**Kick-off: robot spot welding gun head**

We build welding equipment and sell it through dealers to firms that set up car-body lines. They keep asking for the part between the robot and the gun: a head that carries the gun body, lets it float onto the sheet, and has the welding transformer on board. We plan 200 a year.

**It must fit**
- Robot wrist: ISO 9409-1-125-6-M10.
- Gun body: 25 kg, centre of mass near its locating bore. Bore 40 mm, eight M6 screws on a 54 mm circle, two 8 mm dowels 84 mm from the bore and 16 mm to each side.
- Gun shunts: 12 to 18 mm thick, one M12 bolt per pole.
- Supplies: 480 V, 60 Hz; air at 6 bar with a proportional regulator on the robot; water at 3.8 litres a minute, 30 °C at most, 4 bar.

**It must do**
- Deliver 65 kVA at half duty, with 5 to 6.5 V open circuit.
- Let the gun float at least 7 mm at its bore, balanced with the robot upright, on its side or upside down.
- Between spots, hold the gun in one place, within 1 mm at its seat, while the robot accelerates at up to 2 g.
- Keep stray welding current out of the bearings.
- Survive spatter and splashed water; electrical connections to IP54.

**Limits**
- 550 x 300 x 800 mm overall, and 100 kg without the gun.
- Wrist face to gun bore: 230 mm at most.
- A dealer's fitter must be able to change worn seals with gun and transformer in place.
- Build cost: 6,000 dollars.

We are a plate-welding and machining shop with a small winding bench. No dedicated tool may cost more than 1,500 dollars, and we have one boring mill, so its hours are scarce.

---

### What the gun asks of its support

The 25 kg gun sits 152 mm from the axis it will turn on, which is 25 x 9.81 x 0.152 = 37 N m. The moving frame brings this to an estimated 47 N m. With 2 g of acceleration on top of gravity it is 141 N m.

A harsher case is an electrode that sticks to the sheet while full air pulls on it. That load follows from the cylinder, so I come back to it below.

### Swinging instead of sliding

The gun could float on a straight slide or on a pivot. Gun and frame weigh about 32.6 kg, or 320 N. At a friction coefficient of 0.15, a slide resists with 48 N at the gun. A pivot with a 15 mm journal radius resists with 48 x 15 / 152 = 5 N. A slide also has long running faces to guard from spatter. The pivot wins.

An inner frame therefore swings between the plates of an outer frame. Its tail reaches 286 mm behind the pivot and stops against a 16 mm crossbar. The swing is 2.9 degrees, which gives 152 x 0.051 = 7.8 mm of float at the bore.

### One cylinder to lock and to balance

A balance spring suits one attitude only. The gun's weight is 47 / 0.274 = 170 N at the rod, and it changes sign when the robot turns over, so a spring would then be 340 N wrong. Air can be set for each spot. Upside down the cylinder has to pull, so it is double acting, and a forked keeper hooks the tail to the rod's head.

A 63 mm bore at 6 bar gives 1,870 N, or 1,825 N after seal drag. The 3 g case needs 141 / 0.274 = 515 N, so the lock still holds when line pressure sags. To float, the rod side gets 2 bar and the piston side about 2.4 bar upright and 1.3 bar upside down.

If an electrode sticks, full air puts 1,825 x 274 / 152 = 3.3 kN on the gun and 1.5 kN on the pivot.

Only 64 mm lies between the cylinder's seat and the tail. The piston is hollow, so a 20 mm long rod bush can reach down into it, and the cylinder is 46 mm high. Its rod has an R50 crown because the tail tilts. Contact pressure there is about 1.2 GPa, which would dent mild steel. The tie bar above the crown is therefore 450 HB wear plate. The rod's C45 head must be hardened too, which isn't in the model yet.

No insulating seat would bear that pressure, so the insulation lies inside the cylinder: its piston and rod bush are phenolic laminate. Under the rod's shoulder the piston takes 1,825 N on 121 mm², or 15 MPa, which laminate bears easily.

The crossbar spans 212 mm. It is loaded most upside down at 3 g, by 1,825 + 515 = 2,340 N. With free ends and a central load that is 2,340 x 212 / 4 = 124 N m, or 308 MPa, which would bend S235, so it is S355. That covers yielding only: every lock loads the bar again, so its fatigue has still to be worked out. Its ends are pressed into the ears and welded only on the outside, away from the bending.

### A pivot that forgives welded widths

Each side has its own short M16 screw and hardened sleeve, which leaves the middle open for the terminals. The bushes are phenolic laminate, which insulates. On its side at 3 g, the gun with its frame pulls 960 N at 185 mm from the axis. Over a bearing spacing of 178 mm, that puts 960 x 185 / 178 = 1,000 N on each bush, or 1.4 MPa on 30 x 24 mm.

Two bearings that both located the frame sideways would need a tight width across two weldments, and hours on the boring mill. So the near bearing alone takes thrust, with 0.1 mm of play each way. The far one floats 1.5 mm each way.

### Plates rather than castings

A cast frame would need patterns beyond the tooling limit. Both frames are built round laser-cut S235 side plates, 12 mm thick outside and 16 mm inside, and welded in jigs. Only the wrist face, gun seat, bosses and transformer spacers are machined afterwards. This choice comes straight from the cost aim.

The outer beam is 138 mm deep, with windows that leave chords about 32 mm deep. At 3 g in the plane of the plates, the transformer and inner frame put roughly 30 MPa into them. Sideways the plates are weaker: about 1,600 N on each, at a lever of 100 mm, bends a section 65 mm deep and 12 mm thick with roughly 100 MPa.

The transformer could sit behind the gun, but that pushes the gun away from the wrist. Standing it between two legs in front keeps wrist to bore at 207 mm and the width at 278 mm over the pivot screws.

### Getting 11 kA out of a narrow case

Twelve discs of seven turns make 84 turns, so the secondary gives 480 / 84 = 5.7 V. At 65 kVA the primary takes 135 A and the secondary 11.4 kA. The core section inside the coils is 50 x 280 mm. That works at 5.7 / (4.44 x 60 x 0.014) = 1.5 T gross, about 1.6 T in the steel itself.

The secondary is three water-cooled turns in parallel, and every coil lies against one of them. Each turn carries 3.8 kA in 188 mm² of hollow copper bar, or 20 A/mm². Bending that bar on edge would swell its inner edge into the coils. Each turn is therefore two straight bars brazed into a milled half ring, with water drillings that meet in a V. This takes more brazing but no bending tool.

The coils are potted in epoxy in a folded 2 mm steel case. Water carries off an estimated 3.3 kW and warms by 12 to 13 °C. A thermal switch opens at 130 °C.

Eight M8 screws clamp the transformer through spacers 40 mm across. At 32 N m each gives about 20 kN, so friction holds 8 x 20 x 0.15 = 24 kN. The 59 kg transformer at 3 g needs 1.7 kN.

With a single row of screws the spacers' rims would begin to lift at 2 g sideways. Lugs on the legs therefore reach forward to a second row, 80 mm in front of the first. At 3 g sideways each side plate bends its joint with about 1,600 x 0.1 = 160 N m. Between the two rows that is 160 / 0.08 = 2 kN on a screw, a tenth of its clamping force. Even if a lug took all of it, its section of 54 x 12 mm would see about 125 MPa.

### Bought parts, leads and hoses

Cut cores, receptacle, thermal switch, seals, wear ring, plugs and fasteners are bought. The receptacle sits in a recess at the case's rear end, behind gaskets, with drain holes. Leads inside have service loops, so the cover comes 100 mm out while still connected. Water enters one terminal and leaves by the other, through M14 x 1.5 ports. Air comes through two M5 nipples for 4 mm hose, with 0.8 mm restrictors to soften the stop.

### Putting it together and taking it apart

The frames are welded, machined and painted. The cylinder goes onto its pad, the inner frame slides in under the crossbar, and the pivots and keeper follow. The finished transformer slides between the legs, and the terminals go on last.

To change the cylinder, a fitter first lets the air push the tail up against the crossbar. With the gun on, 170 N would push it down again towards the fitter's fingers. An M8 screw, kept in the near side plate, therefore goes into a second thread just under the tail before the air is vented. Then the keeper and four screws come off, and the rod is pushed down. The cylinder lifts 11 mm out of its seat and leaves to the rear. The tail rests on the screw about 1 mm below the crossbar, and the rod clears it by 2 mm. Afterwards the screw goes back to its own place, or the gun can't float.

### Check against the brief

- **Wrist, gun body and shunt interfaces:** met: six clearance holes for M10 on 125 mm; a 40 mm bore, eight clearance holes for M6 on 54 mm and dowels at 84 and 16 mm; M12 bolts with 12 to 18 mm of thread engaged.
- **65 kVA, 5 to 6.5 V:** 5.7 V is met by turns. The hottest disc is estimated at 110 °C; the rating is to be tested on the brief's water supply.
- **Float of 7 mm:** met, 7.8 mm.
- **Balance in all attitudes:** pressures are within supply; seal drag is to be tested.
- **Held within 1 mm:** missed by estimate, 1.3 mm sideways. With a single locating bearing, one arm takes all the side load. At 2 g an 8 mm arm would bend about 0.5 mm and 10 mm outer plates about 0.6 mm, and bearing play adds at least 0.2 mm. With the robot on its side gravity makes this 3 g, or 1.5 x (0.5 + 0.6) + 0.2 = 1.85 mm. The arms are therefore 16 mm thick and the outer plates 12 mm. With about a tenth more load from their own weight, that gives 1.1 x 1.5 x (0.5 x (8/16)³ + 0.6 x (10/12)³) + 0.2 = 0.9 mm. But the near leg alone takes the side load, and its free 165 mm bend 960 x 165³ / (3 x 206,000 x 9,650) = 0.7 mm, not the 0.6 mm counted for the plates. Radial play in the bushes adds 2 x 0.15 x 152 / 178 = 0.26 mm, which makes 1.3 mm. A tapered guide that centres the locked tail would take over half the load, and has to be drawn. Flex is to be tested.
- **2 g:** the lock and the transformer's friction hold. No ledge or dowel backs up the screws, so it is the second row that keeps 59 kg from working loose if the first row's rims lift sideways. To be tested.
- **Stray current:** met at the pivot and at the cylinder. The rod touches the tail metal to metal, but inside the cylinder only laminate and seals hold it. The scraper sits in the laminate too, 2 mm from the cylinder's body, so spatter that bridges this gap has to be wiped off. When locked, the tail also touches the crossbar metal to metal, so a spot may be welded only while the tail floats clear of it. Nothing ensures that yet: the weld timer needs an interlock with the float pressure.
- **Spatter, splash and IP54:** a brass-edged scraper guards the rod, and gaskets close the cover and receptacle. To be tested.
- **Size:** met, 494 x 278 x 713 mm against 550 x 300 x 800 mm.
- **100 kg:** not shown; adding up the pieces gives about 99 kg, and weld metal, paint and plate tolerance can use up the last 1 kg. Two strips of 70 x 430 x 12 mm down the legs would alone weigh about 6 kg, so the legs reach forward only at the screws, with lugs that weigh 1.4 kg together. To be added up with these extras, then weighed.
- **Wrist to bore:** met, 207 mm against 230 mm.
- **Service in place:** the cylinder has a way out; to be tried by a fitter. The potted transformer can't be repaired, only replaced.
- **6,000 dollars:** not costed; parts and hours have to be priced before release. Laser-cut plates, machining only at working faces, one locating bearing and the absence of dedicated forming tools serve it. The weld jigs, potting mould and cutting dies have still to be costed against the 1,500 dollar limit.

design.py (build123d, millimetres) builds the pieces and their assembly, and ends with product, the parts list, where each made piece names the folder of its shop programs. Its other words: bodies: what moves as one, the first standing still; joins: how the copies of a body hold; joints: a tree, each at 0 in the pose drawn; flexible: thin and springy; stops: copies that meet at the end of a range; followers: pushed along until they touch; cables: drawn only; order: each copy with the way it comes from, and how far; show: about six seconds of the product at work; stands: false if it is held, hung or bolted down; mounted: what a wall, door or bench holds; part_of: the larger machine; in_place: wound, tied or threaded where it sits; carries: the load of its use; yearly: how many are made in a year; spec: the ratings, loads, sizes and flows of such a product; drives: what moves each axis; tools: tool points with their payload. Part 1 of 3:

FILE: design.py
"""Carrier of a robot spot welding gun: outer frame, equalizing inner frame, air cylinder and 65 kVA transformer."""
from math import acos, asin, atan2, cos, degrees, hypot, radians, sin, sqrt, tan

from build123d import *


PIVOT_Z = 677  # the pivot above the floor; both frames are measured from the pivot
WELD_PLAY = 0.4  # a laser-cut hole is this much wider than what is welded into it

# Outer frame
SIDE_T = 12
SIDE_Y = 106  # inner faces of the side plates
LEG_FRONT, LEG_BACK, LEG_END, LOBE_Z = 37, -30, -600, -3
LUG_FRONT, LUG_HALF, LUG_FILLET = 110, 27, 12  # the legs reach forward to the front row of transformer screws
BEAM_TOP, BEAM_BOTTOM = -165, -303
REAR_X, REAR_KNEE = -358, -177
EAR_FRONT = -227
EAR, EAR_R = (-273, 17), 19
NOTCH, NOTCH_R = (-332, -158), 3  # the step in the rear edge, beside the top of the robot plate
LEG_FILLET, EAR_FILLET, KNEE_FILLET, HEEL_FILLET, TOE_FILLET = 45, 22, 100, 10, 5
WINDOWS = [(-270, 96), (-132, 130)]  # middle, length
WINDOW_Z, WINDOW_H, WINDOW_R = -233.5, 73, 19
SPARE_HOLE, SPARE_D = (3.5, -122), 25
CLIP_THREAD = 6  # for hose clips
NEAR_CLIPS = [(-43, -294)]
FAR_CLIPS = [(-22, -67), (2.5, -81)]
TAIL_THREAD = 8
TAIL_HELD, TAIL_KEPT = (-268, -18.3), (-280, -140)  # where a screw holds the raised tail for service, and where it is kept
CROSSBAR_D = 16  # bright bar, h9
CROSSBAR_SEAT, CROSSBAR_PRESS, CROSSBAR_SEAT_L = 15.8, 0.05, SIDE_T + 1  # H7 in the ears; the bar's ends are turned and pressed in
CROSS_T, CROSS_TOP, CROSS_REAR = 10, -105, -334
ROBOT_T, ROBOT_H, ROBOT_FACE = 19, 156, -359
ROBOT_PCD, ROBOT_HOLE, ROBOT_PILOT, ROBOT_DOWEL = 125, 11, 80, 10  # ISO 9409-1-125-6-M10
ROBOT_BORE = 70  # H7, for the centring ring
CENTRING_H, CENTRING_SEAT_L, CENTRING_BORE, CENTRING_PLAY, CENTRING_PRESS = 6, 12, 56, 0.03, 0.07
SPACER_D, SPACER_SPIGOT, SPACER_SPIGOT_L, SPACER_LEAD_IN = 40, 14, SIDE_T, 2  # the spigot is faced flush with the plate, and backs the leg washer
LEG_PLAY = 0.05  # each side; the spacers are faced after welding, and the legs spring to the case's width
M5_CLEAR, M8_CLEAR = 5.5, 9

# Inner frame
ARM_T = 16
ARM_Y = 79  # inner faces of the arm plates
EYE_R = 31
TAIL_END, TAIL_TOP, TAIL_BOTTOM = -286, -5, -27
TAB_REAR, TAB_FRONT, TAB_BOTTOM, TAB_ROOT, TAB_FILLET = -199, -110, -128, -38, 27
TIE_W, TIE_T, TIE_PROUD = 25, 10, 0.5  # the tie bar stands proud of the arms, so that it alone meets the crossbar
KEEPER_W, KEEPER_BACK, KEEPER_RISE, KEEPER_REACH, KEEPER_T = 64, 5, 9.5, 18, 4  # it hooks the tie bar to the rod's head
KEEPER_POCKET, KEEPER_SLOT, KEEPER_PLAY = 22, 13, 1  # the keeper tilts and shifts with the tail, clear of the rod
KEEPER_SCREW_Y, KEEPER_THREAD, KEEPER_TAP = 24, 5, 13
SHELF_T, SHELF_TOP, SHELF_REAR, SHELF_FRONT = 8, -110, -196, -57
SEAT_X, SEAT_R, SEAT_T = -152, 40, 4  # the gun body's seat
SEAT_BORE, SEAT_PCD, SEAT_HOLE, SEAT_HOLES = 40, 54, 6.6, 8
SEAT_DOWELS, SEAT_DOWEL = [(84, 16), (84, -16)], 8  # from the bore
SHELF_CLIP, SHELF_CLIP_THREAD = (65, -70), 5

# Pivot: the near bearing alone locates the inner frame sideways, and the far one floats
BOSS_D, BOSS_T, BOSS_SPIGOT, OUTER_COLLAR = 54, 4, 42, 2
BOSS_RING_T = 3  # the spigot stands proud of its ring, and is faced after welding
OUTER_BOSS_L, INNER_BOSS_L = OUTER_COLLAR + SIDE_T + BOSS_T, ARM_T + 2 * BOSS_T
OUTER_BORE, INNER_BORE = 22, 34  # H7
LEAD_IN = 0.5
END_PLAY, END_FLOAT = 0.1, 1.5  # each way, near and far
JOURNAL, JOURNAL_PLAY, SLEEVE_PLAY, SLEEVE_BORE = 30, 0.15, 0.04, 16.5
RELIEF_W, RELIEF_R = 2, 0.5
BUSH_PLAY, BUSH_FLANGE, BUSH_SHORT = 0.08, 40, 0.4  # bonded, since a press would close its bore
BOSS_GAP = SIDE_Y - ARM_Y - ARM_T - 2 * BOSS_T
THRUST_D, THRUST_T, THRUST_SUNK, THRUST_PLAY = 40, 2, 1.5, 0.4
SLEEVE_END = ARM_Y - BOSS_T + THRUST_SUNK - THRUST_T - END_PLAY
JOURNAL_L, SLEEVE_SPIGOT_L = SIDE_Y - BOSS_T - SLEEVE_END, OUTER_BOSS_L - 1
PIVOT_BUSH = (BOSS_GAP - END_PLAY, INNER_BOSS_L - THRUST_SUNK - BUSH_SHORT)  # flange, length
FLOATING_BUSH = (BOSS_GAP - END_FLOAT, JOURNAL_L - BOSS_GAP - END_FLOAT)
PIVOT_WASHER_D, PIVOT_WASHER_BORE, PIVOT_WASHER_T = 36, 17, 3

# Equalizing cylinder, double acting
CYLINDER_X = -274
PAD_D, PAD_H, PAD_BORE, PAD_SPIGOT, PAD_SPIGOT_L = 90, 26, 60, 70, 5
BASE_D, BASE_H = 114, 15
BASE_RECESS, BASE_SPIGOT_L, BASE_POCKET, BASE_POCKET_DEEP = 3, 10, 48, 19.5  # a short spigot, so that the rod clears the raised tail
BASE_FLOOR = BASE_H - BASE_RECESS
PILOT_PLAY = 0.08
SPARE_PCD, SPARE_HOLE_D = 103, 5.5
BODY_D, BODY_H, BODY_ROUND = 92, 34, 2
NECK_D, NECK_H = 88, 14
BORE, BORE_DEEP = 63, 27  # 2 mm more than piston and stroke, so that the crossbar stops it
GLAND_D, GLAND_DEEP = 26, 1
MOUNT_PCD, MOUNT_ANGLE, MOUNT_SINK, MOUNT_SINK_DEEP, MOUNT_TAP = 78, 45, 9.5, 6, 13
MOUNT_THREAD, LID_THREAD = 5, 3
LID_PCD, LID_ANGLE, LID_CLEAR, LID_SINK, LID_SINK_DEEP = 80, -16, 3.4, 6, 10
DOWEL_AT, DOWEL_D, DOWEL_L, DOWEL_DEEP = (0, 39), 4, 20, 6
PORT_ANGLE, PORT_R, PORT_THREAD = -28, 51, 5
PORT_Z, PORT_DRILL, PORT_TAP, NIPPLE_THREAD_L, NIPPLE_RING_T = 4, 4.2, 6.5, 4.5, 1
AIR_WAY_D, BALL_D, BALL_PRESS, BALL_SEAT_L, BALL_SUNK = 3.8, 4, 0.03, 5, 0.1  # drilled in from the rim and shut by a ball
ROD_PORT_ANGLE, ROD_PORT_Z, ROD_PORT_SPOT, ROD_PORT_SUNK, ROD_PORT_WAY = 240, 25.5, 10, 1, 2
ORIFICE_D, ORIFICE_L = 0.8, 2  # in both nipples; the tie bar meets the crossbar at about 60 mm/s
FACE_SEAL, FACE_CORD, FACE_GROOVE_W, SEAL_DEEP = 66, 2, 2.7, 1.5
PISTON_H, PISTON_PLAY, HUB_D, HUB_H, WELL_D, WELL_DEEP, PISTON_PILOT_DEEP = 11, 0.5, 46, 18, 33, 15, 3.5
PISTON_SEAL, PISTON_CORD, PISTON_GROOVE, PISTON_GROOVE_W, PISTON_GROOVE_Z = 58, 2.5, 58.7, 3.15, 1.5  # 14% squeeze
WEAR_BORE, WEAR_W, WEAR_PLAY, WEAR_GROOVE_W, WEAR_GROOVE_Z = 60, 4, 0.1, 4.15, 5.75  # the wear ring keeps the piston off the bore
ROD_D, ROD_PLAY, ROD_PILOT, ROD_PILOT_PLAY, ROD_PILOT_L = 16, 0.06, 9, 0.04, 3
ROD_THREAD, ROD_THREAD_L, ROD_NECK, ROD_NECK_L = 8, 9, 6.2, 2
ROD_ROOT = 0.5  # radius in the thread's relief and under the shoulder
ROD_STUD = ROD_PILOT_L + ROD_NECK_L + ROD_THREAD_L
ROD_CROWN = 50  # its centre lies within the bush at full stroke, so the lock's force doesn't cock the rod
ROD_HEAD, ROD_WAIST, ROD_WAIST_L, ROD_WAIST_R = 4, 8, 5, 1.5
GUIDE_PLAY, GUIDE_FLANGE, GUIDE_FLANGE_T, GUIDE_NOSE, GUIDE_NOSE_L = 0.05, 31, 2, 23, 14  # bonded, and the air presses it onto its flange
GUIDE_SWELL = 0.06  # laminate swells a little when damp
GUIDE_L = BODY_H - BORE_DEEP - GLAND_DEEP
ROD_CORD, ROD_GROOVE, ROD_GROOVE_W, ROD_GROOVE_Z = 2, 19.4, 2.65, -1.5  # 14% squeeze
WIPER_D, WIPER_SEAT, WIPER_H = 22, 3, 4
BASE_Z = PIVOT_Z + CROSS_TOP + PAD_H
FLOOR_Z = BASE_Z + BASE_FLOOR
WELL_Z = FLOOR_Z + PISTON_H - WELL_DEEP
ROD_L = PIVOT_Z + TAIL_TOP - TIE_T - WELL_Z
SWING = degrees(atan2(EAR[1], -EAR[0]) - asin((CROSSBAR_D / 2 + TAIL_TOP) / hypot(*EAR)))  # until the tie bar meets the crossbar
STROKE = round(-CYLINDER_X * tan(radians(SWING)) - (ROD_CROWN + TIE_T - TAIL_TOP) * (1 / cos(radians(SWING)) - 1), 2)

# Transformer, measured from the middle of its rear end
CASE_X = 45
CASE_L, CASE_W, CASE_H = 168, 150, 540
CASE_T, CASE_BEND = 2, 4
INSIDE_L, INSIDE_W = CASE_L - 2 * CASE_T, CASE_W - 2 * CASE_T
FIX_X, FIX_Z = 40, (106, 487)  # M8 fixing holes
SPACER_L = SIDE_Y - CASE_W / 2 - LEG_PLAY
END_GAP, SIDE_GAP = 0.4, 0.05
DRAIN_D, DRAIN_Y, DRAIN_Z = 6, 45, 31  # they empty the rear recess when it points up
RING_LAND, RING_RELIEF = 96, 0.6  # the rings touch only the springy middle of the case's walls
RING_L, RING_W = INSIDE_L - 2 * END_GAP, INSIDE_W - 2 * SIDE_GAP
RING_T, RING_END, RING_SIDE, RING_CORNER = 20, 12, 16, 10
RING_UNDER = FIX_Z[0] - RING_T / 2
RING_THREAD, RING_TAP = 6, 12
EARTH_AT, BOND_AT, CORE_BOND_AT, RING_EAR = (0, 52), (24, -52), (-24, -52), 16
EARTH_SCREWS = [EARTH_AT, BOND_AT, CORE_BOND_AT]
POST_D, POST_SPIGOT, POST_SPIGOT_L, POST_PLAY, POST_X, POST_Y = 12, 6, 6, 0.1, 28, 64  # the cores stand between eight posts
POSTS = [(x, y) for x in (-POST_X, POST_X) for y in (-POST_Y, POST_Y)]
CORE_BUILD, CORE_WINDOW_W, CORE_WINDOW_H, CORE_CORNER, CORE_L = 25, 29, 84, 3, 280  # 1.6 T
CORE_W, CORE_H = CORE_WINDOW_W + 2 * CORE_BUILD, CORE_WINDOW_H + 2 * CORE_BUILD
BAND_W, BAND_T, BAND_PITCH = 19, 0.5, 160
COIL_Z, COIL_L = 170, 284  # where the straight sides begin, and their length
CORE_Z = COIL_Z + COIL_L / 2
REAR_POST_L, FRONT_POST_L = CORE_Z - FIX_Z[0] - (CORE_L + RING_T) / 2, FIX_Z[1] - CORE_Z - (CORE_L + RING_T) / 2
STRIP_T, STRIP_W, ENAMEL, COIL_R, COIL_TURNS = 3, 3.5, 0.1, 29, 7  # six coils of two discs, 84 turns in all
COIL_HOOK, COIL_LAP, COIL_TAIL = 12, 6, 68
COIL_PITCH = STRIP_T + 2 * ENAMEL
TAIL_X = COIL_R + (COIL_TURNS - 0.5) * COIL_PITCH
COIL_IN, COIL_OUT = COIL_R - COIL_PITCH / 2, TAIL_X + COIL_PITCH / 2
TAPE_T, BARRIER_T, BARRIER_IN, BARRIER_OUT = 0.25, 0.25, 25.8, 53.2
LINER_T, LINER_PLAY = 0.5, 0.2
LOOP_W, LOOP_T, LOOP_WALL, LOOP_CORNER, LOOP_R = 25, 10, 3.5, 3, 40
TENON_W, TENON_T, TENON_CORNER, TENON_L, BRAZE_GAP = 21.5, 6.5, 2.5, 6, 0.1  # the bars' ends in the loop; the gap on each face
LOOP_WAY_D, LOOP_WAY_ANGLE, LOOP_SPOT_D, LOOP_SPOT_DEEP = 6, 45, 6.5, 4
LOOP_WAY_L = LOOP_R / sin(radians(LOOP_WAY_ANGLE))
STACK_PLAY = 0.7  # between two coils, so that they slide in between the loops
COIL_Y = (STRIP_W + BARRIER_T) / 2 + ENAMEL  # a disc from the middle of its coil
COIL_HALF = COIL_Y + STRIP_W / 2 + ENAMEL + TAPE_T
COIL_OFF = LOOP_T / 2 + BARRIER_T + COIL_HALF  # every coil lies against a cooled loop
LOOP_PITCH = 2 * (COIL_OFF + COIL_HALF) + STACK_PLAY
LOOPS = (-LOOP_PITCH, 0, LOOP_PITCH)
COILS = [y + side * COIL_OFF for y in LOOPS for side in (-1, 1)]
LAYERS = [y + side * (LOOP_T + BARRIER_T) / 2 for y in LOOPS for side in (-1, 1)]
PACK_HALF = COILS[-1] + COIL_HALF
LINK_T, LINK_W, LINK_END, LINK_Z, LINK_PLAY = 1.5, 7.5, 6, 105, 0.2
POTTING_Z = 98  # it covers the links and the joints of all leads
BLOCK_Z, BLOCK_H, BLOCK_STEP, BLOCK_L = 512, 36, 24, 56  # secondary pads
BLOCK_NEAR, BLOCK_RISER, BLOCK_FAR, BLOCK_WAY_Z = -44, 16, 44, 15
SOCKET_DEEP, SOCKET_PLAY, BLOCK_TAP = 8, 0.2, 18.5
LOOP_L = BLOCK_Z + SOCKET_DEEP - COIL_Z
WATER_D, WATER_SEAL, WATER_CORD = 8, 10, 2
COVER_Z, COVER_T, COVER_GAP, COVER_BOND_AT, PLUG_THREAD = 30, 5, 2, (56, 46), 4  # the gap clears the ledge's weld
GASKET_T, GASKET_SET = 2, 1.6  # free and squeezed
LEDGE_T, LEDGE_W, LEDGE_GAP, LEDGE_CORNER, LEDGE_THREAD, LEDGE_TAP = 12, 14, 0.2, 6, 5, 6.7  # blind threads
LEDGE_Z = COVER_Z + COVER_T + GASKET_SET
COVER_SCREWS = [(i * (INSIDE_L - LEDGE_W) / 2, j * (INSIDE_W - LEDGE_W) / 2) for i in (-1, 0, 1) for j in (-1, 0, 1) if i or j]
PLUG_D, PLUG_FLANGE, PLUG_FLANGE_T, PLUG_PITCH, PLUG_FRONT, PLUG_BACK = 44, 58, 4, 46, 28, 18  # receptacle
POWER_PIN, PILOT_PIN, PIN_FRONT, PIN_BACK, EARTH_WELL = 8, 2.5, 24, 8, 14  # the pins end 10 mm inside the insulator
POWER_PINS = [(12, 0), (-12, 0), (0, 12)]  # line 1, line 2, earth
PILOT_PINS = [(-4, -12), (4, -12)]
PLUG_Z = COVER_Z - GASKET_SET
SWITCH_W, SWITCH_T, SWITCH_L, SWITCH_Z, SWITCH_LEAD, SWITCH_PITCH = 8, 4, 22, 120, 18, 4
EARTH_LUG, BOND_LUG = (12, 2, 24, 7.5, 5.5, 11), (10, 1.7, 18, 5.5, 3.8, 8)  # width, palm, reach, tube, bore, barrel
LINE_D, BOND_D, PILOT_D = 7, 4.5, 2  # leads of 16, 6 and 0.75 mm2
M6_WASHER_T = 1.6

# Terminals, measured from the middle of the column's foot
TERMINAL_Z = BLOCK_Z + BLOCK_H
TERMINAL_W, COLUMN_T, COLUMN_FILLET = 46, 22, 6.5
FOOT_L, FOOT_H, FOOT_FAR, FOOT_KNEE = 64, 22, 42, 3
FOOT_SCREW_X, FOOT_SCREW_Y = 21, 30
LOW_WAY_Z, HIGH_WAY_Z = 15, 68
SMALL_PLUG, SMALL_PITCH, SMALL_PLUG_L, SMALL_TAP = 10, 1, 8, 10  # DIN 906
LARGE_PLUG, LARGE_PITCH, LARGE_PLUG_L, LARGE_TAP = 14, 1.5, 10, 13
BOLT_THREAD, BOLT_L, BOLT_TAP = 12, 35, 20  # they clamp shunts of 12 to 18 mm
LIP_H = 1.5
TALL_BOLT, TALL_TILT, TALL_BACK, TALL_FRONT, TALL_TIP, TALL_LIP, TALL_THROAT, TALL_OUT = (20, 94.5), 30, 19, 27, 13, 3, 15, 25
SHORT_BOLT, SHORT_TILT, SHORT_BACK, SHORT_FRONT, SHORT_TIP, SHORT_LIP, SHORT_THROAT, SHORT_OUT = (-16, 93), 10, 32, 19, 8, 7, 6.5, 24
RIB_W, RIB_REACH, RIB_DEEP, RIB_FOOT = 24, 11, 28, 48  # round the short terminal's thread
SHUNT_WASHER_D, SHUNT_WASHER_T = 32, 2.5
HEAVY_WASHER_D, HEAVY_WASHER_T, LOCK_WASHER_T = 21, 4, 2

PITCH = {3: 0.5, 4: 0.7, 5: 0.8, 6: 1, 8: 1.25, 10: 1.5, 12: 1.75, 16: 2}
UP = (Align.CENTER, Align.CENTER, Align.MIN)
DOWN = (Align.CENTER, Align.CENTER, Align.MAX)


def polar(r, angle):
    return r * cos(radians(angle)), r * sin(radians(angle))


def circle_of(pcd, count, start=0):
    return [polar(pcd / 2, start + k * 360 / count) for k in range(count)]


def tangent(point, centre, r, side):
    """Where a line from point touches a circle; side 1 is anticlockwise from the point as seen from the centre."""
    dx, dy = point[0] - centre[0], point[1] - centre[1]
    x, y = polar(r, degrees(atan2(dy, dx) + side * acos(r / hypot(dx, dy))))
    return centre[0] + x, centre[1] + y


def round_corners(sketch, corners):
    for point, r in corners:
        fillet(sketch.vertices().sort_by_distance((*point, 0))[0], r)


def turned(points):
    """A body of revolution about z, from the (radius, z) corners of its half section."""
    with BuildPart() as body:
        with BuildSketch(Plane.XZ):
            Polygon(*points, align=None)
        revolve(axis=Axis.Z)
    return body.part


def ring(outside, bore, height):
    with BuildPart() as body:
        Cylinder(outside / 2, height, align=UP)
        Cylinder(bore / 2, height, align=UP, mode=Mode.SUBTRACT)
    return body.part


def drill_depth(tap_depth, pitch):
    return tap_depth + 2 * pitch


def drilled(d, depth):
    """A drilled hole with its 140 degree point, down from z = 0."""
    return turned([(0, 0), (d / 2, 0), (d / 2, -depth), (0, -depth - d / 2 * tan(radians(20)))])


def tapped(d, depth, pitch=None):
    """A blind tapped hole down from z = 0, with the tap drill's hole below it."""
    pitch = pitch or PITCH[d]
    core, deep = tap_drill(d, pitch) / 2, drill_depth(depth, pitch)
    return turned([(0, 0), (d / 2, 0), (d / 2, -depth), (core, -depth), (core, -deep), (0, -deep - core * tan(radians(20)))])


def tap_drill(d, pitch):
    return round(d - pitch + 0.01, 1) if d < 12 else round(d - pitch - 0.01, 1)


def facing(point, way):
    """A place whose z axis points that way."""
    return Plane(origin=point, z_dir=way).location


# Outer frame


def side_plate(clips):
    knee, shoulder = (REAR_X, REAR_KNEE), (EAR_FRONT, CROSS_TOP)
    low, high = [z - PIVOT_Z for z in FIX_Z]
    lugs = [(LUG_FRONT, LEG_END), (LUG_FRONT, low + LUG_HALF), (LEG_FRONT, low + LUG_HALF),
            (LEG_FRONT, high - LUG_HALF), (LUG_FRONT, high - LUG_HALF), (LUG_FRONT, high + LUG_HALF), (LEG_FRONT, high + LUG_HALF)]
    ear_front, ear_back = tangent(shoulder, EAR, EAR_R, 1), tangent(knee, EAR, EAR_R, -1)
    with BuildPart() as plate:
        with BuildSketch() as outline:
            with BuildLine():
                Polyline(ear_back, knee, (REAR_X, BEAM_BOTTOM), (LEG_BACK, BEAM_BOTTOM), (LEG_BACK, LEG_END), *lugs, (LEG_FRONT, LOBE_Z))
                TangentArc((LEG_FRONT, LOBE_Z), (LEG_BACK, LOBE_Z), tangent=(0, 1))
                Polyline((LEG_BACK, LOBE_Z), (LEG_BACK, BEAM_TOP), (EAR_FRONT, BEAM_TOP), shoulder, ear_front)
                ThreePointArc(ear_front, (EAR[0], EAR[1] + EAR_R), ear_back)
            make_face()
            round_corners(outline, [((LEG_BACK, BEAM_BOTTOM), LEG_FILLET), ((LEG_BACK, BEAM_TOP), LEG_FILLET), ((EAR_FRONT, BEAM_TOP), EAR_FILLET),
                                    (shoulder, KNEE_FILLET), (knee, KNEE_FILLET), ((REAR_X, BEAM_BOTTOM), HEEL_FILLET),
                                    ((LEG_BACK, LEG_END), TOE_FILLET), *[(corner, LUG_FILLET) for corner in lugs]])
            with Locations(NOTCH):
                RectangleRounded(ROBOT_H, ROBOT_H, NOTCH_R, align=(Align.MAX, Align.MIN), mode=Mode.SUBTRACT)
            for x, length in WINDOWS:
                with Locations((x, WINDOW_Z)):
                    RectangleRounded(length, WINDOW_H, WINDOW_R, mode=Mode.SUBTRACT)
        extrude(amount=SIDE_T)
        Hole((BOSS_SPIGOT + WELD_PLAY) / 2)
        with Locations(EAR):
            Hole(CROSSBAR_SEAT / 2)
        with Locations(SPARE_HOLE):
            Hole(SPARE_D / 2)
        with Locations(*[(CASE_X + x, z - PIVOT_Z) for x in (-FIX_X, FIX_X) for z in FIX_Z]):
            Hole((SPACER_SPIGOT + WELD_PLAY) / 2)
        with Locations(*clips):
            Hole(CLIP_THREAD / 2)
        with Locations(TAIL_HELD, TAIL_KEPT):
            Hole(TAIL_THREAD / 2)
    return plate.part


def make_near_side_plate():
    return side_plate(NEAR_CLIPS)


def make_far_side_plate():
    return side_plate(FAR_CLIPS)


def make_robot_plate():
    with BuildPart() as plate:
        Box(2 * SIDE_Y, ROBOT_H, ROBOT_T, align=UP)
        with Locations((0, 0, ROBOT_T)):
            CounterSinkHole(ROBOT_BORE / 2, ROBOT_BORE / 2 + 2 * LEAD_IN, counter_sink_angle=90)
        with Locations(*circle_of(ROBOT_PCD, 6, 30)):
            Hole(ROBOT_HOLE / 2)
        with Locations((ROBOT_PCD / 2, 0)):
            Hole(ROBOT_DOWEL / 2)
    return plate.part


def centring_section():
    """The shoulder lies on z = 0; above it stands the spigot for the wrist's recess."""
    b, s, r, c = CENTRING_BORE / 2, (ROBOT_BORE + CENTRING_PRESS) / 2, (ROBOT_PILOT - CENTRING_PLAY) / 2, LEAD_IN
    return [(b, -CENTRING_SEAT_L), (s - c, -CENTRING_SEAT_L), (s, 3 * c - CENTRING_SEAT_L), (s, 0), (r, 0), (r, CENTRING_H - 2 * c), (r - 2 * c, CENTRING_H), (b, CENTRING_H)]


def make_centring_ring():
    return turned(centring_section())


def make_cross_plate():
    with BuildPart() as plate:
        with Locations(((CROSS_REAR + EAR_FRONT) / 2 - CYLINDER_X, 0)):
            Box(EAR_FRONT - CROSS_REAR, 2 * SIDE_Y, CROSS_T, align=UP)
        Hole((PAD_SPIGOT + WELD_PLAY) / 2)
    return plate.part


def pad_section():
    b, s, r, c = PAD_BORE / 2, PAD_SPIGOT / 2, PAD_D / 2, LEAD_IN
    return [(b, -PAD_SPIGOT_L), (s - c, -PAD_SPIGOT_L), (s, c - PAD_SPIGOT_L), (s, 0), (r, 0), (r, PAD_H), (b + c, PAD_H), (b, PAD_H - c)]


def make_cylinder_pad():
    with BuildPart() as pad:
        add(turned(pad_section()))
        with Locations(*[(x, y, PAD_H) for x, y in circle_of(MOUNT_PCD, 4, MOUNT_ANGLE)]):
            add(tapped(MOUNT_THREAD, MOUNT_TAP), mode=Mode.SUBTRACT)
        with Locations((*DOWEL_AT, PAD_H)):
            add(drilled(DOWEL_D + 0.1, DOWEL_DEEP), mode=Mode.SUBTRACT)
    return pad.part


def crossbar_end():
    """Lead-in, seat, and the taper up to the bar."""
    s, end, c = (CROSSBAR_SEAT + CROSSBAR_PRESS) / 2, SIDE_Y + SIDE_T, LEAD_IN
    return [(s - c, end), (s, end - 2 * c), (s, end - CROSSBAR_SEAT_L), (CROSSBAR_D / 2, end - CROSSBAR_SEAT_L - 2 * c)]


def make_crossbar():
    half = [(0, SIDE_Y + SIDE_T), *crossbar_end()]
    return turned([*half, *[(r, -z) for r, z in reversed(half)]])


def spacer_section():
    b, s, r, c, lead = M8_CLEAR / 2, SPACER_SPIGOT / 2, SPACER_D / 2, LEAD_IN, SPACER_LEAD_IN
    return [(b, -SPACER_L), (r - lead, -SPACER_L), (r, lead - SPACER_L), (r, 0), (s, 0), (s, SPACER_SPIGOT_L - c), (s - c, SPACER_SPIGOT_L), (b, SPACER_SPIGOT_L)]


def make_leg_spacer():
    return turned(spacer_section())


def boss_outside(collar, length):
    """Collar on z = 0, then the spigot that goes through the plate and the boss ring."""
    r, s, c = BOSS_D / 2, BOSS_SPIGOT / 2, LEAD_IN
    return [(r - 2 * c, 0), (r, 2 * c), (r, collar), (s, collar), (s, length - c), (s - c, length)]


def make_outer_boss():
    b, c = OUTER_BORE / 2, LEAD_IN
    return turned([(b, 0), *boss_outside(OUTER_COLLAR, OUTER_BOSS_L), (b + c, OUTER_BOSS_L), (b, OUTER_BOSS_L - c)])


def make_boss_ring():
    return ring(BOSS_D, BOSS_SPIGOT + WELD_PLAY, BOSS_RING_T)


# Inner frame


def make_arm_plate():
    tail, root = (TAIL_END + TIE_W, TAIL_TOP - TIE_PROUD), (TAB_FRONT, TAB_ROOT)
    top, bottom = tangent(tail, (0, 0), EYE_R, -1), tangent(root, (0, 0), EYE_R, 1)
    with BuildPart() as plate:
        with BuildSketch() as outline:
            with BuildLine():
                Polyline(top, tail, (TAIL_END, tail[1]), (TAIL_END, TAIL_BOTTOM), (TAB_REAR, TAIL_BOTTOM), (TAB_REAR, TAB_BOTTOM), (TAB_FRONT, TAB_BOTTOM), root, bottom)
                ThreePointArc(bottom, (EYE_R, 0), top)
            make_face()
            round_corners(outline, [((TAB_REAR, TAIL_BOTTOM), TAB_FILLET), (root, TAB_FILLET)])
            round_corners(outline, [(corner, 2) for corner in ((TAB_REAR, TAB_BOTTOM), (TAB_FRONT, TAB_BOTTOM), (TAIL_END, TAIL_BOTTOM))])
        extrude(amount=ARM_T)
        Hole((BOSS_SPIGOT + WELD_PLAY) / 2)
    return plate.part


KEEPER_SCREWS = [(-KEEPER_SCREW_Y, TIE_T / 2), (KEEPER_SCREW_Y, TIE_T / 2)]  # across, and above the tie bar's underside
KEEPER_ROD, KEEPER_H = CYLINDER_X - TAIL_END, ROD_HEAD + KEEPER_PLAY + KEEPER_T


def make_tie_bar():
    with BuildPart() as bar:
        Box(TIE_W, 2 * ARM_Y, TIE_T, align=DOWN)
        with Locations(*[facing((-TIE_W / 2, y, z - TIE_T), (-1, 0, 0)) for y, z in KEEPER_SCREWS]):
            add(tapped(KEEPER_THREAD, KEEPER_TAP), mode=Mode.SUBTRACT)
    return bar.part


def make_rod_keeper():
    """An angle round the tie bar's rear lower edge, which lies on the y axis; its fork takes the rod under the head."""
    with BuildPart() as keeper:
        with BuildSketch(Plane.XZ):
            Polygon((-KEEPER_BACK, -KEEPER_H), (KEEPER_REACH, -KEEPER_H), (KEEPER_REACH, 0), (0, 0), (0, KEEPER_RISE), (-KEEPER_BACK, KEEPER_RISE), align=None)
        extrude(amount=KEEPER_W / 2, both=True)
        for width, depth in ((KEEPER_POCKET, ROD_HEAD + KEEPER_PLAY), (KEEPER_SLOT, KEEPER_H)):
            with BuildSketch():
                SlotCenterPoint((KEEPER_REACH, 0), (KEEPER_ROD, 0), width)
            extrude(amount=-depth, mode=Mode.SUBTRACT)
        with Locations(*[facing((-KEEPER_BACK, y, z), (-1, 0, 0)) for y, z in KEEPER_SCREWS]):
            Hole(M5_CLEAR / 2, KEEPER_BACK)
    return keeper.part


def seat_holes():
    """Bore, bolt circle and dowel holes of the gun body, through the pad and the shelf."""
    with BuildSketch() as holes:
        Circle(SEAT_BORE / 2)
        with PolarLocations(SEAT_PCD / 2, SEAT_HOLES):
            Circle(SEAT_HOLE / 2)
        with Locations(*SEAT_DOWELS):
            Circle(SEAT_DOWEL / 2)
    return holes.sketch


def make_shelf():
    holes = seat_holes()
    with BuildPart() as shelf:
        with BuildSketch() as outline:
            with Locations(((SHELF_REAR + SHELF_FRONT) / 2 - SEAT_X, 0)):
                Rectangle(SHELF_FRONT - SHELF_REAR, 2 * ARM_Y)
            fillet(outline.vertices().group_by(Axis.X)[-1], 2)
            add(holes, mode=Mode.SUBTRACT)
        extrude(amount=SHELF_T)
        with Locations(SHELF_CLIP):
            Hole(SHELF_CLIP_THREAD / 2)
    return shelf.part


def make_shelf_pad():
    holes = seat_holes()
    with BuildPart() as pad:
        with BuildSketch():
            Circle(SEAT_R)
            Rectangle(SHELF_FRONT - SEAT_X, 2 * SEAT_R, align=(Align.MIN, Align.CENTER))
            add(holes, mode=Mode.SUBTRACT)
        extrude(amount=SEAT_T)
        with Locations((0, 0, SEAT_T)):
            CounterSinkHole(SEAT_BORE / 2, SEAT_BORE / 2 + LEAD_IN, counter_sink_angle=90)
    return pad.part


def make_inner_boss():
    b, seat, c = INNER_BORE / 2, (THRUST_D + THRUST_PLAY) / 2, LEAD_IN
    return turned([(b, THRUST_SUNK), (seat, THRUST_SUNK), (seat, 0), *boss_outside(BOSS_T, INNER_BOSS_L), (b + c, INNER_BOSS_L), (b, INNER_BOSS_L - c)])


# Pivot


def sleeve_section(stock=0):
    """Journal below z = 0, spigot above it; stock is what the grinder takes off a side."""
    b, j, s, c = SLEEVE_BORE / 2, (JOURNAL - JOURNAL_PLAY) / 2, (OUTER_BORE - SLEEVE_PLAY) / 2, LEAD_IN
    return [(b, -JOURNAL_L), (j - c, -JOURNAL_L), (j + stock, c + stock - JOURNAL_L), (j + stock, 0),
            (s + stock, 0), (s + stock, SLEEVE_SPIGOT_L - c - stock), (s - c, SLEEVE_SPIGOT_L), (b, SLEEVE_SPIGOT_L)]


def make_pivot_sleeve():
    with BuildPart() as sleeve:
        with BuildSketch(Plane.XZ):
            Polygon(*sleeve_section(), align=None)
            with Locations(((OUTER_BORE - SLEEVE_PLAY) / 2, RELIEF_W / 2)):
                SlotOverall(RELIEF_W, 2 * RELIEF_R, rotation=90, mode=Mode.SUBTRACT)
        revolve(axis=Axis.Z)
    return sleeve.part


def bush_section(flange, length):
    b, r, f, c = JOURNAL / 2, (INNER_BORE - BUSH_PLAY) / 2, BUSH_FLANGE / 2, LEAD_IN
    return [(b, -flange), (f - c, -flange), (f, c - flange), (f, 0), (r, 0), (r, length - 2 * c), (r - c, length), (b + c, length), (b, length - c)]


def make_pivot_bush():
    return turned(bush_section(*PIVOT_BUSH))


def make_floating_bush():
    return turned(bush_section(*FLOATING_BUSH))


def make_thrust_washer():
    return ring(THRUST_D, JOURNAL + THRUST_PLAY, THRUST_T)


def pivot_washer_section():
    b, r, c = PIVOT_WASHER_BORE / 2, PIVOT_WASHER_D / 2, LEAD_IN
    return [(b, 0), (r, 0), (r, PIVOT_WASHER_T - c), (r - c, PIVOT_WASHER_T), (b, PIVOT_WASHER_T)]


def make_pivot_washer():
    return turned(pivot_washer_section())


# Equalizing cylinder


def base_section():
    r, s, seat, p, c = BASE_D / 2, (PAD_BORE - PILOT_PLAY) / 2, NECK_D / 2, BASE_POCKET / 2, LEAD_IN
    low = BASE_FLOOR - BASE_POCKET_DEEP
    return [(0, -BASE_SPIGOT_L), (s - 2 * c, -BASE_SPIGOT_L), (s, 2 * c - BASE_SPIGOT_L), (s, 0), (r - c, 0), (r, c), (r, BASE_H - c), (r - c, BASE_H),
            (seat + c, BASE_H), (seat, BASE_H - c), (seat, BASE_FLOOR), (p, BASE_FLOOR), (p, low), (0, low)]


FACE_GROOVE = FACE_SEAL + 2 * FACE_CORD  # the ring lies against the groove's outer wall
PORT_AT = polar(PORT_R, PORT_ANGLE)
AIR_WAY = facing((*polar(BASE_D / 2, PORT_ANGLE), PORT_Z), (*polar(1, PORT_ANGLE), 0))
AIR_WAY_L = (BASE_D - BASE_POCKET) / 2 + 1
ROD_PORT = facing((*polar(BODY_D / 2 - ROD_PORT_SUNK, ROD_PORT_ANGLE), ROD_PORT_Z), (*polar(1, ROD_PORT_ANGLE), 0))
ROD_PORT_L = (BODY_D - BORE) / 2 - ROD_PORT_SUNK + 0.5


def make_cylinder_base():
    with BuildPart() as base:
        add(turned(base_section()))
        with Locations((0, 0, BASE_FLOOR - SEAL_DEEP)):
            add(ring(FACE_GROOVE, FACE_GROOVE - 2 * FACE_GROOVE_W, SEAL_DEEP), mode=Mode.SUBTRACT)
        for pcd, start, d in ((MOUNT_PCD, MOUNT_ANGLE, M5_CLEAR), (SPARE_PCD, MOUNT_ANGLE, SPARE_HOLE_D), (LID_PCD, LID_ANGLE, LID_THREAD)):
            with PolarLocations(pcd / 2, 4, start):
                Hole(d / 2)
        with Locations(DOWEL_AT):
            Hole((DOWEL_D - 0.02) / 2)
        with Locations((*PORT_AT, BASE_H)):
            add(drilled(PORT_DRILL, BASE_H - PORT_Z), mode=Mode.SUBTRACT)
            Cylinder(PORT_THREAD / 2, PORT_TAP, align=DOWN, mode=Mode.SUBTRACT)
        with Locations(AIR_WAY):
            add(drilled(AIR_WAY_D, AIR_WAY_L), mode=Mode.SUBTRACT)
            Cylinder((BALL_D - BALL_PRESS) / 2, BALL_SEAT_L, align=DOWN, mode=Mode.SUBTRACT)
    return base.part


def body_section():
    r, n, b, g, c = BODY_D / 2, (NECK_D - PILOT_PLAY) / 2, BORE / 2, GLAND_D / 2, LEAD_IN
    return [(b + c, 0), (n - c, 0), (n, c), (n, NECK_H), (r, NECK_H), (r, BODY_H), (g, BODY_H), (g, BORE_DEEP + c), (g + c, BORE_DEEP), (b, BORE_DEEP), (b, 3 * c)]


def make_cylinder_body():
    with BuildPart() as body:
        add(turned(body_section()))
        fillet(body.edges().group_by(Axis.Z)[-1].sort_by(SortBy.RADIUS)[-1], BODY_ROUND)
        with Locations((0, 0, BODY_H)):
            with PolarLocations(MOUNT_PCD / 2, 4, MOUNT_ANGLE):
                CounterBoreHole(M5_CLEAR / 2, MOUNT_SINK / 2, MOUNT_SINK_DEEP)
            with PolarLocations(LID_PCD / 2, 4, LID_ANGLE):
                CounterBoreHole(LID_CLEAR / 2, LID_SINK / 2, LID_SINK_DEEP)
        with Locations(facing((*DOWEL_AT, 0), (0, 0, -1))):
            add(drilled(DOWEL_D + 0.1, DOWEL_DEEP), mode=Mode.SUBTRACT)
        with Locations(ROD_PORT):
            Cylinder(ROD_PORT_SPOT / 2, 2 * ROD_PORT_SUNK, align=UP, mode=Mode.SUBTRACT)
            add(tapped(PORT_THREAD, PORT_TAP), mode=Mode.SUBTRACT)
            Cylinder(ROD_PORT_WAY / 2, ROD_PORT_L, align=DOWN, mode=Mode.SUBTRACT)
    return body.part


def piston_section():
    r, h, w, p, t, c = (BORE - PISTON_PLAY) / 2, HUB_D / 2, WELL_D / 2, ROD_PILOT / 2, ROD_THREAD / 2, LEAD_IN
    floor = PISTON_H - WELL_DEEP
    return [(t, -HUB_H), (h - c, -HUB_H), (h, c - HUB_H), (h, 0), (r - c, 0), (r, c), (r, PISTON_H - c), (r - c, PISTON_H), (w + c, PISTON_H), (w, PISTON_H - c), (w, floor),
            (p + c, floor), (p, floor - c), (p, floor - PISTON_PILOT_DEEP), (t, floor - PISTON_PILOT_DEEP)]


PISTON_GROOVES = [(PISTON_GROOVE, PISTON_GROOVE_W, PISTON_GROOVE_Z), (WEAR_BORE, WEAR_GROOVE_W, WEAR_GROOVE_Z)]


def make_piston():
    with BuildPart() as piston:
        add(turned(piston_section()))
        for root, width, z in PISTON_GROOVES:
            with Locations((0, 0, z)):
                add(ring(BORE, root, width), mode=Mode.SUBTRACT)
    return piston.part


ROD_TIP = (ROD_D - ROD_PLAY) / 2 - LEAD_IN
ROD_SAG = ROD_CROWN * (1 - cos(asin(ROD_TIP / ROD_CROWN)))


def rod_section(stock=0):
    """From the threaded end to the rim of the crown; the shoulder lies on z = 0."""
    r, p, t, n, c = (ROD_D - ROD_PLAY) / 2 + stock, (ROD_PILOT - ROD_PILOT_PLAY) / 2, ROD_THREAD / 2, ROD_NECK / 2, LEAD_IN
    neck, w, head, foot = ROD_THREAD_L - ROD_STUD, ROD_WAIST / 2, ROD_L - ROD_HEAD, ROD_L - ROD_HEAD - ROD_WAIST_L
    return [(0, -ROD_STUD), (t - 2 * c, -ROD_STUD), (t, 2 * c - ROD_STUD), (t, neck), (n, neck), (n, -ROD_PILOT_L), (p, -ROD_PILOT_L), (p, 0), (r, 0),
            (r, foot - r + w), (w, foot), (w, head), (r, head), (r, ROD_L - ROD_SAG - c - stock), (ROD_TIP, ROD_L - ROD_SAG)]


def make_piston_rod():
    section = rod_section()
    with BuildPart() as rod:
        with BuildSketch(Plane.XZ) as half:
            with BuildLine():
                Polyline((0, ROD_L), *section)
                TangentArc((0, ROD_L), section[-1], tangent=(1, 0))
            make_face()
            round_corners(half, [(corner, ROD_ROOT) for corner in (*section[4:6], section[7])] + [(corner, ROD_WAIST_R) for corner in section[10:12]])
        revolve(axis=Axis.Z)
    return rod.part


def guide_section():
    """The flange bears on z = 0; the nose reaches down into the piston's well."""
    b, r, f, n, w, c = (ROD_D + GUIDE_SWELL) / 2, (GLAND_D - GUIDE_PLAY) / 2, GUIDE_FLANGE / 2, GUIDE_NOSE / 2, WIPER_D / 2, LEAD_IN
    return [(b, 2 * c - GUIDE_NOSE_L), (b + c, -GUIDE_NOSE_L), (n, -GUIDE_NOSE_L), (n, -GUIDE_FLANGE_T), (f, -GUIDE_FLANGE_T), (f, 0), (r, 0), (r, GUIDE_L - c), (r - c, GUIDE_L),
            (w, GUIDE_L), (w, GUIDE_L - WIPER_SEAT), (b, GUIDE_L - WIPER_SEAT)]


def make_rod_bush():
    with BuildPart() as bush:
        add(turned(guide_section()))
        with Locations((0, 0, ROD_GROOVE_Z)):
            Cylinder(ROD_GROOVE / 2, ROD_GROOVE_W, align=UP, mode=Mode.SUBTRACT)
    return bush.part


# Transformer


def make_case_half():
    """A channel with its web on y = 0 and its legs toward +y; two are welded leg to leg."""
    with BuildPart() as half:
        with BuildSketch():
            with Locations((0, CASE_W / 2)):
                RectangleRounded(CASE_L, CASE_W, CASE_BEND + CASE_T)
                RectangleRounded(INSIDE_L, INSIDE_W, CASE_BEND, mode=Mode.SUBTRACT)
            Rectangle(CASE_L, CASE_W, mode=Mode.INTERSECT)
        extrude(amount=CASE_H)
        with Locations(*[facing((x, 0, z), (0, -1, 0)) for x in (-FIX_X, FIX_X) for z in FIX_Z]):
            Hole(M8_CLEAR / 2, CASE_T)
        with Locations(facing((0, CASE_W / 2 - DRAIN_Y, DRAIN_Z), (1, 0, 0))):
            Hole(DRAIN_D / 2)
    return half.part


def ring_outline(ears=()):
    with BuildSketch() as outline:
        x, y, land = RING_L / 2, RING_W / 2, RING_LAND / 2
        half = [(land, -y), (x, RING_RELIEF - y), (x, y - RING_RELIEF), (land, y)]
        Polygon(*half, *[(-u, -v) for u, v in half], align=None)
        ends = outline.vertices().group_by(Axis.X)
        fillet(ends[0] + ends[-1], CASE_BEND)
        RectangleRounded(RING_L - 2 * RING_END, RING_W - 2 * RING_SIDE, RING_CORNER, mode=Mode.SUBTRACT)
        for x, y in ears:
            SlotCenterPoint((x, y * (1 + RING_EAR / 4 / abs(y))), (x, y), RING_EAR)
    return outline.sketch


def support_ring(ears=()):
    """The posts stand on its upper face; the ears take earth screws from below."""
    with BuildPart() as frame:
        extrude(ring_outline(ears), amount=RING_T / 2, both=True)
        with Locations(*[facing((x, 0, 0), (0, 1, 0)) for x in (-FIX_X, FIX_X)]):
            Hole(8 / 2)
        with Locations(*[(x, y, RING_T / 2) for x, y in POSTS]):
            add(drilled(POST_SPIGOT, POST_SPIGOT_L + 1), mode=Mode.SUBTRACT)
        for x, y in ears:
            with Locations(facing((x, y, -RING_T / 2), (0, 0, -1))):
                add(tapped(RING_THREAD, RING_TAP), mode=Mode.SUBTRACT)
    return frame.part


def make_support_ring():
    return support_ring()


def make_earth_ring():
    return support_ring(EARTH_SCREWS)


def post_section(length):
    r, s, c = POST_D / 2, (POST_SPIGOT - POST_PLAY) / 2, LEAD_IN
    return [(0, -POST_SPIGOT_L), (s - c, -POST_SPIGOT_L), (s, c - POST_SPIGOT_L), (s, 0), (r, 0), (r, length), (0, length)]


def make_rear_post():
    return turned(post_section(REAR_POST_L))


def make_front_post():
    return turned(post_section(FRONT_POST_L))


def make_primary_disc():
    """One length of enamelled wire, wound anticlockwise outward from its hook to its tail."""
    with BuildPart() as spiral:
        with BuildSketch():
            with BuildLine():
                ends = []
                for off in (-STRIP_T / 2, STRIP_T / 2):
                    first, r = (-COIL_LAP, -COIL_HOOK - off), COIL_R + off
                    Line(first, (COIL_R - COIL_HOOK, first[1]))
                    TangentArc((COIL_R - COIL_HOOK, first[1]), (r, 0), tangent=(1, 0))
                    for turn in range(1, COIL_TURNS + 1):
                        left = -r - COIL_PITCH / 2
                        Line((r, 0), (r, COIL_L))
                        TangentArc((r, COIL_L), (left, COIL_L), tangent=(0, 1))
                        if turn < COIL_TURNS:
                            r += COIL_PITCH
                            Line((left, COIL_L), (left, 0))
                            TangentArc((left, 0), (r, 0), tangent=(0, -1))
                    Line((left, COIL_L), (left, -COIL_TAIL))
                    ends.append((first, (left, -COIL_TAIL)))
                for inside, outside in zip(*ends):
                    Line(inside, outside)
            make_face()
        extrude(amount=STRIP_W / 2, both=True)
    return spiral.part


def make_crossover():
    with BuildPart() as tab:
        Box(2 * COIL_LAP, 2 * COIL_Y + STRIP_W, LINK_T, align=UP)
    return tab.part


def track(inside, outside, thickness):
    """A flat, closed ring of the coils' shape."""
    with BuildPart() as layer:
        with BuildSketch():
            SlotCenterToCenter(COIL_L, 2 * outside, rotation=90)
            SlotCenterToCenter(COIL_L, 2 * inside, rotation=90, mode=Mode.SUBTRACT)
        extrude(amount=thickness / 2, both=True)
    return layer.part


def make_barrier():
    return track(BARRIER_IN, BARRIER_OUT, BARRIER_T)

def make_disc_spacer():
    return track(COIL_IN + ENAMEL, COIL_OUT - ENAMEL, BARRIER_T)


def make_coil_tape():
    """Half-lapped all round both discs of a coil; only the hooks and the tails come out."""
    width = STRIP_W + ENAMEL
    with BuildPart() as tape:
        add(track(COIL_IN - TAPE_T, COIL_OUT + TAPE_T, 2 * COIL_HALF))
        add(track(COIL_IN, COIL_OUT, 2 * (COIL_HALF - TAPE_T)), mode=Mode.SUBTRACT)
        for side in (-1, 1):
            with Locations((side * (COIL_R - COIL_HOOK / 4), -(COIL_L + COIL_HOOK + STRIP_T) / 2, side * COIL_Y)):
                Box(COIL_HOOK, COIL_HOOK + STRIP_T, width, mode=Mode.SUBTRACT)
            with Locations((-side * TAIL_X, -(COIL_L + COIL_TAIL) / 2, side * COIL_Y)):
                Box(STRIP_T + ENAMEL, COIL_TAIL, width, mode=Mode.SUBTRACT)
    return tape.part


LINER_W, LINER_H = BARRIER_OUT - BARRIER_IN + 2 * (LINER_PLAY + LINER_T), 2 * (PACK_HALF + LINER_PLAY + LINER_T)


def make_window_liner():
    """Wrapped twice round one side of the stack, where it passes through a core."""
    with BuildPart() as liner:
        with BuildSketch():
            RectangleRounded(LINER_W, LINER_H, CORE_CORNER)
            RectangleRounded(LINER_W - 2 * LINER_T, LINER_H - 2 * LINER_T, CORE_CORNER - LINER_T, mode=Mode.SUBTRACT)
        extrude(amount=COIL_L / 2, both=True)
    return liner.part


def link_outline(apart):
    """From the right tail of one coil to the left tail of the next, which lies that far on."""
    with BuildSketch() as outline:
        rise = apart / 2 - COIL_Y
        SlotOverall(2 * (hypot(TAIL_X, rise) + LINK_END), LINK_W, rotation=-degrees(atan2(rise, TAIL_X)))
        with Locations((-TAIL_X, rise), (TAIL_X, -rise)):
            Rectangle(STRIP_T + LINK_PLAY, STRIP_W + LINK_PLAY, mode=Mode.SUBTRACT)
    return outline.sketch


def link(apart):
    with BuildPart() as strap:
        extrude(link_outline(apart), amount=LINK_T)
    return strap.part


def make_series_link():
    return link(2 * COIL_OFF)


def make_short_link():
    return link(LOOP_PITCH - 2 * COIL_OFF)


def tenon_outline(gap=0):
    with BuildSketch() as outline:
        RectangleRounded(TENON_W + 2 * gap, TENON_T + 2 * gap, TENON_CORNER + gap)
    return outline.sketch


def make_secondary_bar():
    """A straight side of the secondary's one turn: hollow copper bar, with the cooling water inside. Its shoulder lies on z = 0."""
    with BuildPart() as bar:
        with BuildSketch():
            RectangleRounded(LOOP_W, LOOP_T, LOOP_CORNER)
        extrude(amount=LOOP_L)
        extrude(tenon_outline(), amount=-TENON_L)
        chamfer(bar.edges().group_by(Axis.Z)[0], LEAD_IN)
        with BuildSketch(Plane.XY.offset(-TENON_L)):
            Rectangle(LOOP_W - 2 * LOOP_WALL, LOOP_T - 2 * LOOP_WALL)
        extrude(amount=TENON_L + LOOP_L, mode=Mode.SUBTRACT)
    return bar.part


def loop_way(side):
    """Where a water way starts under a bar's end; z points out of it."""
    return facing((side * LOOP_R, -TENON_L, 0), (*polar(1, 90 - side * LOOP_WAY_ANGLE), 0))


def make_secondary_loop():
    """The solid half ring that joins two bars round the cores' rear end; it lies within the barriers, clear of the coils' hooks and tails.
    The water passes through two drillings that start in its sockets and meet in a V."""
    with BuildPart() as loop:
        with BuildSketch(Plane.XZ):
            with Locations((-LOOP_R, 0)):
                RectangleRounded(LOOP_W, LOOP_T, LOOP_CORNER)
        revolve(axis=Axis.Z, revolution_arc=180)
        with BuildSketch(Plane.XZ):
            with GridLocations(2 * LOOP_R, 0, 2, 1):
                add(tenon_outline(BRAZE_GAP))
        extrude(amount=TENON_L + BRAZE_GAP, mode=Mode.SUBTRACT)
        with Locations(loop_way(-1), loop_way(1)):
            Cylinder(LOOP_SPOT_D / 2, 2 * LOOP_SPOT_DEEP, mode=Mode.SUBTRACT)
            add(drilled(LOOP_WAY_D, LOOP_WAY_L), mode=Mode.SUBTRACT)
    return loop.part


def pad_block():
    with BuildPart() as block:
        with BuildSketch(Plane.YZ):
            Polygon((BLOCK_NEAR, 0), (BLOCK_FAR, 0), (BLOCK_FAR, BLOCK_H), (BLOCK_RISER, BLOCK_H), (BLOCK_RISER, BLOCK_STEP), (BLOCK_NEAR, BLOCK_STEP), align=None)
        extrude(amount=BLOCK_L / 2, both=True)
    return block.part


def make_secondary_pad():
    """Joins one end of all three loops, for current and water, and stands out of the potting."""
    with BuildPart() as pad:
        add(pad_block())
        with BuildSketch():
            with Locations(*[(0, y) for y in LOOPS]):
                RectangleRounded(LOOP_W + SOCKET_PLAY, LOOP_T + SOCKET_PLAY, LOOP_CORNER)
        extrude(amount=SOCKET_DEEP, mode=Mode.SUBTRACT)
        with Locations(*[facing((0, y, 0), (0, 0, -1)) for y in LOOPS]):
            add(drilled(WATER_D - 1, BLOCK_WAY_Z), mode=Mode.SUBTRACT)
        with Locations(facing((0, BLOCK_NEAR, BLOCK_WAY_Z), (0, -1, 0))):
            add(drilled(WATER_D, FOOT_SCREW_Y - BLOCK_NEAR + WATER_D / 2), mode=Mode.SUBTRACT)
            add(tapped(SMALL_PLUG, SMALL_TAP, SMALL_PITCH), mode=Mode.SUBTRACT)
        with Locations((0, FOOT_SCREW_Y, BLOCK_H)):
            add(drilled(WATER_D - 1, BLOCK_H - BLOCK_WAY_Z), mode=Mode.SUBTRACT)
            Cylinder(WATER_SEAL / 2 + WATER_CORD, SEAL_DEEP, align=DOWN, mode=Mode.SUBTRACT)
            with Locations((-FOOT_SCREW_X, 0), (FOOT_SCREW_X, 0)):
                add(tapped(8, BLOCK_TAP), mode=Mode.SUBTRACT)
    return pad.part


def ledge_opening():
    with BuildSketch() as opening:
        RectangleRounded(INSIDE_L - 2 * LEDGE_W, INSIDE_W - 2 * LEDGE_W, LEDGE_CORNER)
    return opening.sketch


def make_cover_ledge():
    with BuildPart() as ledge:
        with BuildSketch():
            RectangleRounded(INSIDE_L - 2 * LEDGE_GAP, INSIDE_W - 2 * LEDGE_GAP, CASE_BEND)
            add(ledge_opening(), mode=Mode.SUBTRACT)
        extrude(amount=LEDGE_T)
        with Locations(*[facing((x, y, 0), (0, 0, -1)) for x, y in COVER_SCREWS]):
            add(tapped(LEDGE_THREAD, LEDGE_TAP), mode=Mode.SUBTRACT)
    return ledge.part


def cover_outline():
    with BuildSketch() as outline:
        RectangleRounded(INSIDE_L - 2 * COVER_GAP, INSIDE_W - 2 * COVER_GAP, CASE_BEND)
        with Locations(*COVER_SCREWS):
            Circle(M5_CLEAR / 2, mode=Mode.SUBTRACT)
    return outline.sketch


def make_rear_cover():
    with BuildPart() as cover:
        extrude(cover_outline(), amount=COVER_T)
        Hole((PLUG_D + 1) / 2)
        with GridLocations(PLUG_PITCH, PLUG_PITCH, 2, 2):
            Hole(PLUG_THREAD / 2)
        with Locations(COVER_BOND_AT):
            Hole(RING_THREAD / 2)
    return cover.part


def make_cover_gasket():
    with BuildPart() as gasket:
        with BuildSketch():
            add(cover_outline())
            add(ledge_opening(), mode=Mode.SUBTRACT)
        extrude(amount=GASKET_T / 2, both=True)
    return gasket.part


def flange_outline():
    with BuildSketch() as outline:
        RectangleRounded(PLUG_FLANGE, PLUG_FLANGE, (PLUG_FLANGE - PLUG_PITCH) / 2)
        with GridLocations(PLUG_PITCH, PLUG_PITCH, 2, 2):
            Circle(4.5 / 2, mode=Mode.SUBTRACT)
    return outline.sketch


def make_receptacle_gasket():
    with BuildPart() as gasket:
        extrude(flange_outline(), amount=GASKET_T / 2, both=True)
        Hole((PLUG_D + 1) / 2)
    return gasket.part


def make_core_half():
    """Half of a wound core, with its cut faces on y = 0."""
    with BuildPart() as core:
        with BuildSketch():
            RectangleRounded(CORE_W, CORE_H, CORE_BUILD + CORE_CORNER)
            RectangleRounded(CORE_WINDOW_W, CORE_WINDOW_H, CORE_CORNER, mode=Mode.SUBTRACT)
            Rectangle(CORE_W, CORE_H, align=(Align.CENTER, Align.MIN), mode=Mode.INTERSECT)
        extrude(amount=CORE_L / 2, both=True)
    return core.part


def make_core_band():
    with BuildPart() as band:
        with BuildSketch():
            RectangleRounded(2 * (CORE_W + BAND_T), CORE_H + 2 * BAND_T, CORE_BUILD + CORE_CORNER + BAND_T)
            RectangleRounded(2 * CORE_W, CORE_H, CORE_BUILD + CORE_CORNER, mode=Mode.SUBTRACT)
        extrude(amount=BAND_W / 2, both=True)
    return band.part


def make_thermal_switch():
    with BuildPart() as switch:
        Box(SWITCH_W, SWITCH_T, SWITCH_L, align=UP)
        with GridLocations(SWITCH_PITCH, 0, 2, 1):
            Cylinder(0.8, SWITCH_LEAD, align=DOWN)
    return switch.part


SWITCH_AT = (0, -PACK_HALF - SWITCH_T / 2, SWITCH_Z)
BLOCKS = [Rotation(0, 0, turn) * Location((LOOP_R, 0, BLOCK_Z)) for turn in (180, 0)]
TAILS = [(side * TAIL_X, y + side * COIL_Y) for y in COILS for side in (-1, 1)]
LINE_ENDS = [(*tail, COIL_Z - COIL_TAIL) for tail in (TAILS[0], TAILS[-1])]
PILOT_ENDS = [(side * SWITCH_PITCH / 2, SWITCH_AT[1], SWITCH_Z - SWITCH_LEAD) for side in (-1, 1)]
MIDDLE_TAP = (LOOP_R, LOOP_PITCH + LOOP_CORNER, COIL_Z - sqrt((LOOP_R + LOOP_W / 2) ** 2 - LOOP_R ** 2))  # on the far loop's bend
CORE_TAP = (63, -28, CORE_Z - CORE_L / 2)  # the cores' one earth point
